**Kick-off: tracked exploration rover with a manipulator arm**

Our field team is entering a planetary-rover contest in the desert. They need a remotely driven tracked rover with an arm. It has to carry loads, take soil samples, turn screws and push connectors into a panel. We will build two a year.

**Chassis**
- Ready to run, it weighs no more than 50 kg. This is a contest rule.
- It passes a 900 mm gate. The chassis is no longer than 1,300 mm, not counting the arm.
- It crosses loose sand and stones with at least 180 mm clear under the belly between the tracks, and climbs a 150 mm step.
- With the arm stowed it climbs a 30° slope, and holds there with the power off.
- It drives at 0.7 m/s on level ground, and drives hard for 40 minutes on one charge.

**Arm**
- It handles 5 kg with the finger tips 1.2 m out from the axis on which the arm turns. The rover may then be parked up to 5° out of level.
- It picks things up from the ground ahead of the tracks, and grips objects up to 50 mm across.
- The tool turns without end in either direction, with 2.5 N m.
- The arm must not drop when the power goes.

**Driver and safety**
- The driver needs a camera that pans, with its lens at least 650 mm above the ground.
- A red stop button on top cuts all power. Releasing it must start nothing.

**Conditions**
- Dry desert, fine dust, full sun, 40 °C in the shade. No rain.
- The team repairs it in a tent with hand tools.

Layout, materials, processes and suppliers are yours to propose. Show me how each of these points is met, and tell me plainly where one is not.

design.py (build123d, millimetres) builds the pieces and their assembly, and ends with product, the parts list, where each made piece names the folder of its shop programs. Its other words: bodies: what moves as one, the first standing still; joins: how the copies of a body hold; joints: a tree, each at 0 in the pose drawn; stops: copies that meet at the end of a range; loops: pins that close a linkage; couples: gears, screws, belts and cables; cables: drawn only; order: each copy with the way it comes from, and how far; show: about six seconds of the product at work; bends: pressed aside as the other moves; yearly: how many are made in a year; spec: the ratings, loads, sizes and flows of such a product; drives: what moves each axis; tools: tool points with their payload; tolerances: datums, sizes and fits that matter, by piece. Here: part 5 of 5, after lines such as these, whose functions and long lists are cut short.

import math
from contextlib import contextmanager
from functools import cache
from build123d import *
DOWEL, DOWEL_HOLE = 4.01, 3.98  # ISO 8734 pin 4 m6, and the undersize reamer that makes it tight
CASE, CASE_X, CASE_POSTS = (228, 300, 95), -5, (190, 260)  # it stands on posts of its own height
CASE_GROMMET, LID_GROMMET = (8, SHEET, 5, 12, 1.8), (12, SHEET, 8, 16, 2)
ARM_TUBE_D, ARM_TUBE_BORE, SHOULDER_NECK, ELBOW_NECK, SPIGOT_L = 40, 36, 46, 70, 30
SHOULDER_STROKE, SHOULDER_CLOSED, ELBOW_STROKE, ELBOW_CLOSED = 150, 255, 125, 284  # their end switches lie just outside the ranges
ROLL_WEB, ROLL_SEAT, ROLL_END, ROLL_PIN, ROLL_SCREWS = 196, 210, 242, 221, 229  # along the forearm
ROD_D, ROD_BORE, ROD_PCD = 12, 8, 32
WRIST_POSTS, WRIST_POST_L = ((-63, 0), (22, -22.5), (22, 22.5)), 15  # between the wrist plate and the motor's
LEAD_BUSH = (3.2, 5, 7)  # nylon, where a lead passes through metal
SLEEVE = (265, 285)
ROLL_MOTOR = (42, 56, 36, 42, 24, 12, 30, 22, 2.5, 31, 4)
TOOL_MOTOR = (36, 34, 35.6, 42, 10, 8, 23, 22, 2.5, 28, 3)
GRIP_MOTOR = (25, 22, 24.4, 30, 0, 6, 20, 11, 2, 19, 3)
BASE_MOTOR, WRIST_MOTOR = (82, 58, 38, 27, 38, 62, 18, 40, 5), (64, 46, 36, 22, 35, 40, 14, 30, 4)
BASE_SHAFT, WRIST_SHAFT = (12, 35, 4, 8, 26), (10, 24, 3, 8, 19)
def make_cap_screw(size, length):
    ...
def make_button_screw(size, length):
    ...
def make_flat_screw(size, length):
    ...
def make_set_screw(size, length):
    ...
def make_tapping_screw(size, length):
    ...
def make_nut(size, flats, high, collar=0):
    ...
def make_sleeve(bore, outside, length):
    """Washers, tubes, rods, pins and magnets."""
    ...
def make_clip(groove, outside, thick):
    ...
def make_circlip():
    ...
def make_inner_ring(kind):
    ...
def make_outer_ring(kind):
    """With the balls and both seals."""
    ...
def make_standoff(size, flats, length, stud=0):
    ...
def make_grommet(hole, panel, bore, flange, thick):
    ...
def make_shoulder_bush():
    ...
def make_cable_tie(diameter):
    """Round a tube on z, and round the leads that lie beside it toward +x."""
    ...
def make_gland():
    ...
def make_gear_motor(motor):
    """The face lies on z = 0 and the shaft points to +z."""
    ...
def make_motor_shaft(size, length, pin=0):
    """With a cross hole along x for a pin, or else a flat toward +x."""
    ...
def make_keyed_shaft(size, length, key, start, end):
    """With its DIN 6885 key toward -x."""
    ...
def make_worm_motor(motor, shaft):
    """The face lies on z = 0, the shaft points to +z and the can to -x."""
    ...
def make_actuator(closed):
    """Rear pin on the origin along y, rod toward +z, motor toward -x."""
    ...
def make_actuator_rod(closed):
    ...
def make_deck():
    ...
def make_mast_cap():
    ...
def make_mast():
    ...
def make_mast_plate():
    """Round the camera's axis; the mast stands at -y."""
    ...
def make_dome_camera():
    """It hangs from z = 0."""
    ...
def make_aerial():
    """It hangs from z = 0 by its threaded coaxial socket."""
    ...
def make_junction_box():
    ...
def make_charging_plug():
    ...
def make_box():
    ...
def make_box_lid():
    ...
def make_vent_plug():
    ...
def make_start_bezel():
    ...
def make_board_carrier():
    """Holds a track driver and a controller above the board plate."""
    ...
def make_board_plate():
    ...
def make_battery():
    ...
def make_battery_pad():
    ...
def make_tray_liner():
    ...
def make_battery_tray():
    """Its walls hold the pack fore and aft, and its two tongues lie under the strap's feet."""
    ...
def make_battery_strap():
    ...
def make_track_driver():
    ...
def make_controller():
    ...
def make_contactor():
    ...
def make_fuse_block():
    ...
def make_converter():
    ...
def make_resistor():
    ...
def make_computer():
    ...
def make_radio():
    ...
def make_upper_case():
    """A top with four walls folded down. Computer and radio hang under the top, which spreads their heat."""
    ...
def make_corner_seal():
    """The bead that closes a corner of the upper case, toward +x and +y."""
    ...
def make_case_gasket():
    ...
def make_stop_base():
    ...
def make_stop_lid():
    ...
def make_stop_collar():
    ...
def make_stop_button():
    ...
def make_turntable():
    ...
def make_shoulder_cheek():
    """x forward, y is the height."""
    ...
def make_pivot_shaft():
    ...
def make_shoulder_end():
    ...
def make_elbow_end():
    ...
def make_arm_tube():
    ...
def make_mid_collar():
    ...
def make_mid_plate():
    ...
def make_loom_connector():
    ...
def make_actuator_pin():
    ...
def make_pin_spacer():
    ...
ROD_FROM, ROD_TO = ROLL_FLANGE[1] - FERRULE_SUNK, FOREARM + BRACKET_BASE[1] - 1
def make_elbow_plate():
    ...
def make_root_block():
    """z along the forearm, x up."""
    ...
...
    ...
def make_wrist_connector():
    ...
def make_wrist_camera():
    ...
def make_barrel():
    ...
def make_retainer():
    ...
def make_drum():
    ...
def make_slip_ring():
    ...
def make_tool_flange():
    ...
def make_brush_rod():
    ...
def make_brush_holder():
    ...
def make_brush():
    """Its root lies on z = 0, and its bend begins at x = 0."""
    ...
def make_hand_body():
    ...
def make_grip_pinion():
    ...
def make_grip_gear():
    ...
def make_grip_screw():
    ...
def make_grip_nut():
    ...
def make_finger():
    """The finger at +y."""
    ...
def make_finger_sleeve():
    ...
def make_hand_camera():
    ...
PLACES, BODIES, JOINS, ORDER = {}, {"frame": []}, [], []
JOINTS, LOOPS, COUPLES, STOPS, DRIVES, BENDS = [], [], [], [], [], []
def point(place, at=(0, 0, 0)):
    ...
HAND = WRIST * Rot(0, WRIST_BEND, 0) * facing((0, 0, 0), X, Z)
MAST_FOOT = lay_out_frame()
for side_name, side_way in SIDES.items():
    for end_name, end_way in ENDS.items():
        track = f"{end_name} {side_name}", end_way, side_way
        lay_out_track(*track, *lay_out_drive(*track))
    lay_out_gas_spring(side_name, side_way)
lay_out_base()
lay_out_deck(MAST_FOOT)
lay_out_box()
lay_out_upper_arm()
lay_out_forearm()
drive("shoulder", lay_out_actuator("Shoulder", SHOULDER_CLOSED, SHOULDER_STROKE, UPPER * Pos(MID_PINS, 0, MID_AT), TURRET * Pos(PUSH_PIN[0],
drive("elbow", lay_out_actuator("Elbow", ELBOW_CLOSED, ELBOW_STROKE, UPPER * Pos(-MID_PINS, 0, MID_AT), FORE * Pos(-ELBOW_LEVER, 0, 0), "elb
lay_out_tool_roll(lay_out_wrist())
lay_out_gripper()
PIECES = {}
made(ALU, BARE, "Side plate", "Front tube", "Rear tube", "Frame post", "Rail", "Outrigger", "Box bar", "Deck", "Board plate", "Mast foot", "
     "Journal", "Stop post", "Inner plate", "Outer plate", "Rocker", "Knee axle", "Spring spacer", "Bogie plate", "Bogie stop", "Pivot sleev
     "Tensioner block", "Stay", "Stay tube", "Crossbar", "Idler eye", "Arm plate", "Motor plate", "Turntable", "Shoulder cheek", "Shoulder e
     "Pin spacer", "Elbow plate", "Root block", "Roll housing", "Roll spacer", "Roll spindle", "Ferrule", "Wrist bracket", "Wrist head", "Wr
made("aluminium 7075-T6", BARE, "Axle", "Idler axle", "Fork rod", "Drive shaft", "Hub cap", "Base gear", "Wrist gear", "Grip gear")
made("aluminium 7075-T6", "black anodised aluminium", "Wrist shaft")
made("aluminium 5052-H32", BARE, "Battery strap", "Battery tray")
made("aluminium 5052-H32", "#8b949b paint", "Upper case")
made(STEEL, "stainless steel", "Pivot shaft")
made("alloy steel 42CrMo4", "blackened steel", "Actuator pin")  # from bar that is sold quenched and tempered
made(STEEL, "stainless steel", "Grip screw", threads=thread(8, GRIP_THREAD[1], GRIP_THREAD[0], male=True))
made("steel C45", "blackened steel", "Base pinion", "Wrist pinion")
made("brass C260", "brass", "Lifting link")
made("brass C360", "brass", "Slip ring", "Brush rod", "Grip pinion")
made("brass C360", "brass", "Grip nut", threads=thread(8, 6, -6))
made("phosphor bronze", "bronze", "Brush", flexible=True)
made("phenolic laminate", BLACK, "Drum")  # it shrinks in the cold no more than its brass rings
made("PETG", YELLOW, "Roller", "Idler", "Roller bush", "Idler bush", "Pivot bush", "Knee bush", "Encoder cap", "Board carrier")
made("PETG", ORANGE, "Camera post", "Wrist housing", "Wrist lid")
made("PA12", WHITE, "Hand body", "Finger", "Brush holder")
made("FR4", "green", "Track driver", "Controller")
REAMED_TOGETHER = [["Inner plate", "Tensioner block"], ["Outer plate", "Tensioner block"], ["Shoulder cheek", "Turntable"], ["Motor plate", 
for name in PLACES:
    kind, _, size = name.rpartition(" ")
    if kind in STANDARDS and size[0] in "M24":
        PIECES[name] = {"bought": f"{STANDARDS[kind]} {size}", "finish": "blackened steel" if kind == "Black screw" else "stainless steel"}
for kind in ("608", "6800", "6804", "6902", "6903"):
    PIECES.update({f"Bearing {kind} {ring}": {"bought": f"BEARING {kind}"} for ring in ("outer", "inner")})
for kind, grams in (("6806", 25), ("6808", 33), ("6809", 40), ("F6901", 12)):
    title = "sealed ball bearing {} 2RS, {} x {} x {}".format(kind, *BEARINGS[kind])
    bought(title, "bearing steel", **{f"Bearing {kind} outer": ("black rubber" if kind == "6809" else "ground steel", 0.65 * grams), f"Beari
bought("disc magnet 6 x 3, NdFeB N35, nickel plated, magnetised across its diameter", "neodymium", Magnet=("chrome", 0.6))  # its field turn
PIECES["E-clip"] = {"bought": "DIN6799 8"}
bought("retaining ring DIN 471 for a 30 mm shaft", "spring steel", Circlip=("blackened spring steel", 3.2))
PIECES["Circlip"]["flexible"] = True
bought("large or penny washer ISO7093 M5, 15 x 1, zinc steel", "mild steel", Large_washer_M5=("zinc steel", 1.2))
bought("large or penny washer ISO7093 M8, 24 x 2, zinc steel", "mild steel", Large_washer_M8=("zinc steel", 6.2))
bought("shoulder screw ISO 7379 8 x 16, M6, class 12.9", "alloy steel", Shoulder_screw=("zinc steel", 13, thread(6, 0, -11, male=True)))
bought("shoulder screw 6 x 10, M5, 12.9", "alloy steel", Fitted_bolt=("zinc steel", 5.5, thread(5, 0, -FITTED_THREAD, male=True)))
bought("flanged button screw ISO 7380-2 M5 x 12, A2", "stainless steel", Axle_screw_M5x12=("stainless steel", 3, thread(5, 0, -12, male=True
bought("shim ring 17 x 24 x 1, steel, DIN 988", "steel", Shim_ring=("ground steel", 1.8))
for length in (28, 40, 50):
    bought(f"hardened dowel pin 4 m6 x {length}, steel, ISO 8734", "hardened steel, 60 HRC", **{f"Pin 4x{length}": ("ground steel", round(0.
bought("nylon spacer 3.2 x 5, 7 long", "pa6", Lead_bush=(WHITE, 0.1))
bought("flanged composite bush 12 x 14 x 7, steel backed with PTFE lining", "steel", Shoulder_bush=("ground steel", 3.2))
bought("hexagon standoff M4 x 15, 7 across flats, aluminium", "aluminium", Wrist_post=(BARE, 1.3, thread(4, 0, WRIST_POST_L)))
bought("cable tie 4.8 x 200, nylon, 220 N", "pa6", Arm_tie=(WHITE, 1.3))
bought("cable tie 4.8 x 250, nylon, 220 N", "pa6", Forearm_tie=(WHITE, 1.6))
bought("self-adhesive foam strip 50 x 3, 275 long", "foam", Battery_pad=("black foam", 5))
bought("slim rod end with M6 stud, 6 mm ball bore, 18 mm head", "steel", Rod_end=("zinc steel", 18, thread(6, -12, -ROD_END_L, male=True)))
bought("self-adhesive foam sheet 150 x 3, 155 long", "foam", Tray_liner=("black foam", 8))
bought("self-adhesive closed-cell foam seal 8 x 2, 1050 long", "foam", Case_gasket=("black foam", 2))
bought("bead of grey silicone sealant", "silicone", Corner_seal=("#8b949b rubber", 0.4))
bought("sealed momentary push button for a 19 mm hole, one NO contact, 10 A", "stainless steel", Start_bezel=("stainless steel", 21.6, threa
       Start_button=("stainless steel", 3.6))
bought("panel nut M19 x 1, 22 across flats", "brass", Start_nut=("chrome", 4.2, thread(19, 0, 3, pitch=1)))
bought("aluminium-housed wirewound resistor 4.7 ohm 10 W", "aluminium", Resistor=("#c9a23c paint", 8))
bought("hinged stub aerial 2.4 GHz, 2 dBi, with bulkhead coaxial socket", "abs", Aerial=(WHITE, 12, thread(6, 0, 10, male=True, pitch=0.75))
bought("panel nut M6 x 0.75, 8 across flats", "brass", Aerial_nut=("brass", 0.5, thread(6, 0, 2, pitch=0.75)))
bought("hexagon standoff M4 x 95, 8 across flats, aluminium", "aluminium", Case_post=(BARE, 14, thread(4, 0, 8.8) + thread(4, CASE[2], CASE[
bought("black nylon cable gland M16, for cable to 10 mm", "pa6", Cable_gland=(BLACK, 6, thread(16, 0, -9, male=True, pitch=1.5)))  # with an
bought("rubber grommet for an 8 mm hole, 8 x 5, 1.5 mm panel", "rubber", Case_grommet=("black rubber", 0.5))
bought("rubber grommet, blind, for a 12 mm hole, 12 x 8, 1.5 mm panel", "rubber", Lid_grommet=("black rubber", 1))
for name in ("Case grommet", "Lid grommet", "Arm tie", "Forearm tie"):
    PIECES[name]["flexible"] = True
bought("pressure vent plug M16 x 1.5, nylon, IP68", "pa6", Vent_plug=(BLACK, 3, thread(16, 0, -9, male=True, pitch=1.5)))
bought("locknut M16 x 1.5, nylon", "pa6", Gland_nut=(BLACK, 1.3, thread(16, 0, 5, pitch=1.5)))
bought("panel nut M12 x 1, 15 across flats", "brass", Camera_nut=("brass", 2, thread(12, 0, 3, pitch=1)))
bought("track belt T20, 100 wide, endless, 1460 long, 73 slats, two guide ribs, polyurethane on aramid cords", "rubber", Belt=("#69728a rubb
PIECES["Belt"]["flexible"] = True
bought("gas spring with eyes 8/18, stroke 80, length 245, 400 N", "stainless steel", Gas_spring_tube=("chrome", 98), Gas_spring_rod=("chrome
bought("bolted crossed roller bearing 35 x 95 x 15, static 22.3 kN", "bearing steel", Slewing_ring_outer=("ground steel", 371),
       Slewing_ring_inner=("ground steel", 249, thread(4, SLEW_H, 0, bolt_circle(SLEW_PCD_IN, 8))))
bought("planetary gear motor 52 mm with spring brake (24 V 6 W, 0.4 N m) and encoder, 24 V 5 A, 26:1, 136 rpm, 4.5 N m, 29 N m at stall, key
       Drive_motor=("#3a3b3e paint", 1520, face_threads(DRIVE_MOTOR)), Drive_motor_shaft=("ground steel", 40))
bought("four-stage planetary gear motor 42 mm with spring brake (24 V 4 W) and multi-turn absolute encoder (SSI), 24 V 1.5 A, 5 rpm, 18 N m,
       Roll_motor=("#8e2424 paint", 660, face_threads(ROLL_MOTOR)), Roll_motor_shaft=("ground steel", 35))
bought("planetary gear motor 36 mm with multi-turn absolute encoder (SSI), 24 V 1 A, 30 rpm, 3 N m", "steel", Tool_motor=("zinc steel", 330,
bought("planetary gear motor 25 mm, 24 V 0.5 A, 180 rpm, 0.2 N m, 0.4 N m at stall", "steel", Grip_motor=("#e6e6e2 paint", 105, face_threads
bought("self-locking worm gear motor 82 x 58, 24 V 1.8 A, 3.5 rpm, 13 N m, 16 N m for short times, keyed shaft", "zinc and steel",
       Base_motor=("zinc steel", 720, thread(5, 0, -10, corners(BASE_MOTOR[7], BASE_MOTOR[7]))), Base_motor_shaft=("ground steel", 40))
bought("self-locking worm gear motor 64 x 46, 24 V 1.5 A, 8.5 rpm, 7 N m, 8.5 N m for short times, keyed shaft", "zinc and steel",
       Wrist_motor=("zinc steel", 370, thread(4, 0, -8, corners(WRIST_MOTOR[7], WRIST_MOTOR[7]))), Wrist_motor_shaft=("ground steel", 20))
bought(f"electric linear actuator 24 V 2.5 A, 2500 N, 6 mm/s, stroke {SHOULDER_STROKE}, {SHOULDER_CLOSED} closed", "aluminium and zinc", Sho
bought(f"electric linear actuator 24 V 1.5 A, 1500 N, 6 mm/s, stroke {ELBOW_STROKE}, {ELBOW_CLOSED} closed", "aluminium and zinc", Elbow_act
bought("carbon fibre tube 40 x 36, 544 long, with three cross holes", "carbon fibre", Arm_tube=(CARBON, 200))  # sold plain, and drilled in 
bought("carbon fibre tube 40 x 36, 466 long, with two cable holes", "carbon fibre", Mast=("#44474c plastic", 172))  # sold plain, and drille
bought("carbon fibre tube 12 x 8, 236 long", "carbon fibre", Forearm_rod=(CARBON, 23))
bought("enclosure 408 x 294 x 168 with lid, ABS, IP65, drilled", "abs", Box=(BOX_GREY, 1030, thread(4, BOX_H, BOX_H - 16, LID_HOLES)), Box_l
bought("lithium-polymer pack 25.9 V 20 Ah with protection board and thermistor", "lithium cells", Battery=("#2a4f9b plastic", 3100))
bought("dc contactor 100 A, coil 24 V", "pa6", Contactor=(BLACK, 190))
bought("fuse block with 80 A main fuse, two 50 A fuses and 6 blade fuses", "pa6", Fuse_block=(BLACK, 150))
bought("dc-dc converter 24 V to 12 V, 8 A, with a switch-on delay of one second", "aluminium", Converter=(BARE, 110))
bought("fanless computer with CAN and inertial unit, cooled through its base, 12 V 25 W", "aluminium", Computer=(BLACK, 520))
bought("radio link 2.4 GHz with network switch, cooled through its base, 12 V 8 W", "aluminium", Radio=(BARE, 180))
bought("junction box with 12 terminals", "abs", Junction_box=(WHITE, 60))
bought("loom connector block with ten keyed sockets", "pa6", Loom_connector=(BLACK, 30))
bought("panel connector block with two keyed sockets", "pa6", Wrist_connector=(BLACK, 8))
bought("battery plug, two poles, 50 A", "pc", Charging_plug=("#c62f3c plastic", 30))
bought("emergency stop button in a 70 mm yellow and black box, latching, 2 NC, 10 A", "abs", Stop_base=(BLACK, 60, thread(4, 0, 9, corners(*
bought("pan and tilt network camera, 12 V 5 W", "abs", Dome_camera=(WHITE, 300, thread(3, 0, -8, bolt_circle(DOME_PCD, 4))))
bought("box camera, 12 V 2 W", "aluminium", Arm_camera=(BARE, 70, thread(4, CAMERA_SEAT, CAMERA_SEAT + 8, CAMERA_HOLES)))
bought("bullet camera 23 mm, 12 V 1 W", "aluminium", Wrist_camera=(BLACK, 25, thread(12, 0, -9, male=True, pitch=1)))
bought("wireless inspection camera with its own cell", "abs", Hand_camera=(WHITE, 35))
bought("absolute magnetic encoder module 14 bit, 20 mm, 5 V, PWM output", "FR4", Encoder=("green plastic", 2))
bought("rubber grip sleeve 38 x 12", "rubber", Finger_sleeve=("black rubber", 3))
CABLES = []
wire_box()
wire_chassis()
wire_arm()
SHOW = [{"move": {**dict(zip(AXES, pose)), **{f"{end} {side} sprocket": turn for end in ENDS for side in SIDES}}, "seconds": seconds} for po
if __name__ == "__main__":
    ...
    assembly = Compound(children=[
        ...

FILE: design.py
        *[place * make_nut(5, 8, 4.7, 6.2) for place in PLACES["Lock nut M5"]],  # Lock nut M5
        PLACES["Turntable"][0] * make_turntable(),  # Turntable-1
        *[place * make_cap_screw(4, 20) for place in PLACES["Cap screw M4x20"]],  # Cap screw M4x20
        *[place * make_shoulder_cheek() for place in PLACES["Shoulder cheek"]],  # Shoulder cheek
        *[place * make_shoulder_bush() for place in PLACES["Shoulder bush"]],  # Shoulder bush
        PLACES["Deck"][0] * make_deck(),  # Deck-1
        PLACES["Junction box"][0] * make_junction_box(),  # Junction box-1
        *[place * make_cap_screw(3, 8) for place in PLACES["Cap screw M3x8"]],  # Cap screw M3x8
        PLACES["Charging plug"][0] * make_charging_plug(),  # Charging plug-1
        *[place * make_cap_screw(3, 20) for place in PLACES["Cap screw M3x20"]],  # Cap screw M3x20
        PLACES["Mast"][0] * make_mast(),  # Mast-1
        PLACES["Mast cap"][0] * make_mast_cap(),  # Mast cap-1
        PLACES["Mast plate"][0] * make_mast_plate(),  # Mast plate-1
        PLACES["Dome camera"][0] * make_dome_camera(),  # Dome camera-1
        *[place * make_button_screw(3, 10) for place in PLACES["Button screw M3x10"]],  # Button screw M3x10
        PLACES["Aerial"][0] * make_aerial(),  # Aerial-1
        PLACES["Aerial nut"][0] * make_nut(6, 8, 2),  # Aerial nut-1
        PLACES["Button screw M6x12"][0] * make_button_screw(6, 12),  # Button screw M6x12-1
        PLACES["Box"][0] * make_box(),  # Box-1
        PLACES["Board plate"][0] * make_board_plate(),  # Board plate-1
        *[place * make_board_carrier() for place in PLACES["Board carrier"]],  # Board carrier
        *[place * make_track_driver() for place in PLACES["Track driver"]],  # Track driver
        *[place * make_controller() for place in PLACES["Controller"]],  # Controller
        *[place * make_button_screw(3, 14) for place in PLACES["Button screw M3x14"]],  # Button screw M3x14
        PLACES["Contactor"][0] * make_contactor(),  # Contactor-1
        PLACES["Fuse block"][0] * make_fuse_block(),  # Fuse block-1
        PLACES["Converter"][0] * make_converter(),  # Converter-1
        PLACES["Resistor"][0] * make_resistor(),  # Resistor-1
        *[place * make_cap_screw(5, 25) for place in PLACES["Cap screw M5x25"]],  # Cap screw M5x25
        PLACES["Battery tray"][0] * make_battery_tray(),  # Battery tray-1
        PLACES["Tray liner"][0] * make_tray_liner(),  # Tray liner-1
        PLACES["Battery"][0] * make_battery(),  # Battery-1
        PLACES["Battery pad"][0] * make_battery_pad(),  # Battery pad-1
        PLACES["Battery strap"][0] * make_battery_strap(),  # Battery strap-1
        PLACES["Start bezel"][0] * make_start_bezel(),  # Start bezel-1
        PLACES["Start button"][0] * make_sleeve(0, 14.5, 2.5),  # Start button-1
        PLACES["Start nut"][0] * make_nut(19, 22, 3),  # Start nut-1
        *[place * make_gland() for place in PLACES["Cable gland"]],  # Cable gland
        PLACES["Vent plug"][0] * make_vent_plug(),  # Vent plug-1
        *[place * make_nut(16, 22, 5) for place in PLACES["Gland nut"]],  # Gland nut
        PLACES["Box lid"][0] * make_box_lid(),  # Box lid-1
        *[place * make_grommet(*LID_GROMMET) for place in PLACES["Lid grommet"]],  # Lid grommet
        PLACES["Case gasket"][0] * make_case_gasket(),  # Case gasket-1
        *[place * make_standoff(4, 8, CASE[2]) for place in PLACES["Case post"]],  # Case post
        *[place * make_button_screw(4, 10) for place in PLACES["Button screw M4x10"]],  # Button screw M4x10
        PLACES["Upper case"][0] * make_upper_case(),  # Upper case-1
        *[place * make_corner_seal() for place in PLACES["Corner seal"]],  # Corner seal
        *[place * make_grommet(*CASE_GROMMET) for place in PLACES["Case grommet"]],  # Case grommet
        PLACES["Stop base"][0] * make_stop_base(),  # Stop base-1
        PLACES["Stop lid"][0] * make_stop_lid(),  # Stop lid-1
        PLACES["Stop collar"][0] * make_stop_collar(),  # Stop collar-1
        PLACES["Stop button"][0] * make_stop_button(),  # Stop button-1
        PLACES["Computer"][0] * make_computer(),  # Computer-1
        PLACES["Radio"][0] * make_radio(),  # Radio-1
        *[place * make_button_screw(4, 12) for place in PLACES["Button screw M4x12"]],  # Button screw M4x12
        *[place * make_nut(4, 7, 3.2, 5) for place in PLACES["Lock nut M4"]],  # Lock nut M4
        *[place * make_button_screw(4, 8) for place in PLACES["Button screw M4x8"]],  # Button screw M4x8
        PLACES["Arm tube"][0] * make_arm_tube(),  # Arm tube-1
        PLACES["Mid collar"][0] * make_mid_collar(),  # Mid collar-1
        PLACES["Shoulder end"][0] * make_shoulder_end(),  # Shoulder end-1
        PLACES["Elbow end"][0] * make_elbow_end(),  # Elbow end-1
        PLACES["Pin 4x50"][0] * make_sleeve(0, DOWEL, 50),  # Pin 4x50-1
        PLACES["Loom connector"][0] * make_loom_connector(),  # Loom connector-1
        *[place * make_mid_plate() for place in PLACES["Mid plate"]],  # Mid plate
        *[place * make_cable_tie(ARM_TUBE_D) for place in PLACES["Arm tie"]],  # Arm tie
        *[place * make_pivot_shaft() for place in PLACES["Pivot shaft"]],  # Pivot shaft
        *[place * make_set_screw(5, 12) for place in PLACES["Set screw M5x12"]],  # Set screw M5x12
        PLACES["Root block"][0] * make_root_block(),  # Root block-1
        PLACES["Roll housing"][0] * make_roll_housing(),  # Roll housing-1
        PLACES["Roll motor"][0] * make_gear_motor(ROLL_MOTOR),  # Roll motor-1
        PLACES["Roll motor shaft"][0] * make_motor_shaft(*ROLL_MOTOR[5:7], ROLL_PIN - ROLL_WEB),  # Roll motor shaft-1
        *[place * make_cap_screw(4, 10) for place in PLACES["Cap screw M4x10"]],  # Cap screw M4x10
        PLACES["Roll spindle"][0] * make_roll_spindle(),  # Roll spindle-1
        *[place * make_outer_ring("6806") for place in PLACES["Bearing 6806 outer"]],  # Bearing 6806 outer
        *[place * make_inner_ring("6806") for place in PLACES["Bearing 6806 inner"]],  # Bearing 6806 inner
        PLACES["Roll spacer"][0] * make_roll_spacer(),  # Roll spacer-1
        PLACES["Circlip"][0] * make_circlip(),  # Circlip-1
        PLACES["Pin 4x28"][0] * make_sleeve(0, DOWEL, 28),  # Pin 4x28-1
        *[place * make_button_screw(3, 6) for place in PLACES["Button screw M3x6"]],  # Button screw M3x6
        *[place * make_elbow_plate() for place in PLACES["Elbow plate"]],  # Elbow plate
        *[place * make_flat_screw(4, 12) for place in PLACES["Countersunk screw M4x12"]],  # Countersunk screw M4x12
        PLACES["Camera post"][0] * make_camera_post(),  # Camera post-1
        *[place * make_cap_screw(4, 14) for place in PLACES["Cap screw M4x14"]],  # Cap screw M4x14
        PLACES["Arm camera"][0] * make_arm_camera(),  # Arm camera-1
        *[place * make_ferrule() for place in PLACES["Ferrule"]],  # Ferrule
        *[place * make_sleeve(ROD_BORE, ROD_D, ROD_TO - ROD_FROM) for place in PLACES["Forearm rod"]],  # Forearm rod
        PLACES["Wrist bracket"][0] * make_wrist_bracket(),  # Wrist bracket-1
        PLACES["Forearm tie"][0] * make_cable_tie(52),  # Forearm tie-1
        PLACES["Shoulder actuator"][0] * make_actuator(SHOULDER_CLOSED),  # Shoulder actuator-1
        PLACES["Shoulder actuator rod"][0] * make_actuator_rod(SHOULDER_CLOSED),  # Shoulder actuator rod-1
        *[place * make_pin_spacer() for place in PLACES["Pin spacer"]],  # Pin spacer

        *[place * make_actuator_pin() for place in PLACES["Actuator pin"]],  # Actuator pin
        *[place * make_clip(8, 16, 1) for place in PLACES["E-clip"]],  # E-clip
        PLACES["Elbow actuator"][0] * make_actuator(ELBOW_CLOSED),  # Elbow actuator-1
        PLACES["Elbow actuator rod"][0] * make_actuator_rod(ELBOW_CLOSED),  # Elbow actuator rod-1
        PLACES["Wrist head"][0] * make_wrist_head(),  # Wrist head-1
        *[place * make_outer_ring("6902") for place in PLACES["Bearing 6902 outer"]],  # Bearing 6902 outer
        *[place * make_inner_ring("6902") for place in PLACES["Bearing 6902 inner"]],  # Bearing 6902 inner
        PLACES["Wrist housing"][0] * make_wrist_housing(),  # Wrist housing-1
        PLACES["Wrist plate"][0] * make_wrist_plate(),  # Wrist plate-1
        PLACES["Bearing 6800 outer"][0] * make_outer_ring("6800"),  # Bearing 6800 outer-1
        PLACES["Bearing 6800 inner"][0] * make_inner_ring("6800"),  # Bearing 6800 inner-1
        *[place * make_standoff(4, 7, WRIST_POST_L) for place in PLACES["Wrist post"]],  # Wrist post
        *[place * make_wrist_camera() for place in PLACES["Wrist camera"]],  # Wrist camera
        *[place * make_nut(12, 15, 3) for place in PLACES["Camera nut"]],  # Camera nut
        PLACES["Wrist shaft"][0] * make_wrist_shaft(),  # Wrist shaft-1
        *[place * make_flat_screw(3, 12) for place in PLACES["Countersunk screw M3x12"]],  # Countersunk screw M3x12
        PLACES["Wrist gear"][0] * make_wrist_gear(),  # Wrist gear-1
        PLACES["Wrist motor plate"][0] * make_wrist_motor_plate(),  # Wrist motor plate-1
        PLACES["Wrist motor"][0] * make_worm_motor(WRIST_MOTOR, WRIST_SHAFT[0]),  # Wrist motor-1
        PLACES["Wrist motor shaft"][0] * make_keyed_shaft(*WRIST_SHAFT),  # Wrist motor shaft-1
        PLACES["Wrist pinion"][0] * make_wrist_pinion(),  # Wrist pinion-1
        PLACES["Wrist lid"][0] * make_wrist_lid(),  # Wrist lid-1
        *[place * make_tapping_screw(2.9, 9.5) for place in PLACES["Tapping screw 2.9x9.5"]],  # Tapping screw 2.9x9.5
        PLACES["Wrist connector"][0] * make_wrist_connector(),  # Wrist connector-1
        PLACES["Barrel"][0] * make_barrel(),  # Barrel-1
        PLACES["Tool motor"][0] * make_gear_motor(TOOL_MOTOR),  # Tool motor-1
        PLACES["Tool motor shaft"][0] * make_motor_shaft(*TOOL_MOTOR[5:7]),  # Tool motor shaft-1
        PLACES["Drum"][0] * make_drum(),  # Drum-1
        *[place * make_slip_ring() for place in PLACES["Slip ring"]],  # Slip ring
        *[place * make_outer_ring("6808") for place in PLACES["Bearing 6808 outer"]],  # Bearing 6808 outer
        *[place * make_inner_ring("6808") for place in PLACES["Bearing 6808 inner"]],  # Bearing 6808 inner
        PLACES["Retainer"][0] * make_retainer(),  # Retainer-1
        PLACES["Tool flange"][0] * make_tool_flange(),  # Tool flange-1
        *[place * make_sleeve(*LEAD_BUSH) for place in PLACES["Lead bush"]],  # Lead bush
        *[place * make_flat_screw(3, 14) for place in PLACES["Countersunk screw M3x14"]],  # Countersunk screw M3x14
        PLACES["Brush rod"][0] * make_brush_rod(),  # Brush rod-1
        PLACES["Brush holder"][0] * make_brush_holder(),  # Brush holder-1
        *[place * make_brush() for place in PLACES["Brush"]],  # Brush
        PLACES["Hand body"][0] * make_hand_body(),  # Hand body-1
        PLACES["Grip screw"][0] * make_grip_screw(),  # Grip screw-1
        PLACES["Grip motor"][0] * make_gear_motor(GRIP_MOTOR),  # Grip motor-1
        PLACES["Grip motor shaft"][0] * make_motor_shaft(*GRIP_MOTOR[5:7]),  # Grip motor shaft-1
        *[place * make_flat_screw(3, 10) for place in PLACES["Countersunk screw M3x10"]],  # Countersunk screw M3x10
        PLACES["Grip pinion"][0] * make_grip_pinion(),  # Grip pinion-1
        *[place * make_set_screw(3, 4) for place in PLACES["Set screw M3x4"]],  # Set screw M3x4
        PLACES["Grip gear"][0] * make_grip_gear(),  # Grip gear-1
        *[place * make_cap_screw(4, 35) for place in PLACES["Cap screw M4x35"]],  # Cap screw M4x35
        PLACES["Grip nut"][0] * make_grip_nut(),  # Grip nut-1
        *[place * make_finger() for place in PLACES["Finger"]],  # Finger
        *[place * make_finger_sleeve() for place in PLACES["Finger sleeve"]],  # Finger sleeve
        *[place * make_cap_screw(4, 50) for place in PLACES["Cap screw M4x50"]],  # Cap screw M4x50
        PLACES["Hand camera"][0] * make_hand_camera(),  # Hand camera-1
    ])

product = {
    "name": "Four-track exploration with a six-axis arm",
    "yearly": 2,
    "pieces": PIECES,
    "bodies": BODIES,
    "joins": JOINS,
    "joints": JOINTS,
    "stops": STOPS,
    "loops": LOOPS,
    "couples": COUPLES,
    "bends": BENDS,
    "drives": DRIVES,
    "tolerances": {"together": REAMED_TOGETHER},
    "tools": [{"on": "Hand body-1", "at": point(HAND, (0, 0, sum(SLEEVE) / 2)), "payload_kg": 5}],
    "cables": CABLES,
    "order": ORDER,
    "show": SHOW,
    "spec": {"grams": 49000, "volts": 25.9},  # the mass is an estimate, just under the contest's limit of 50 kg
}
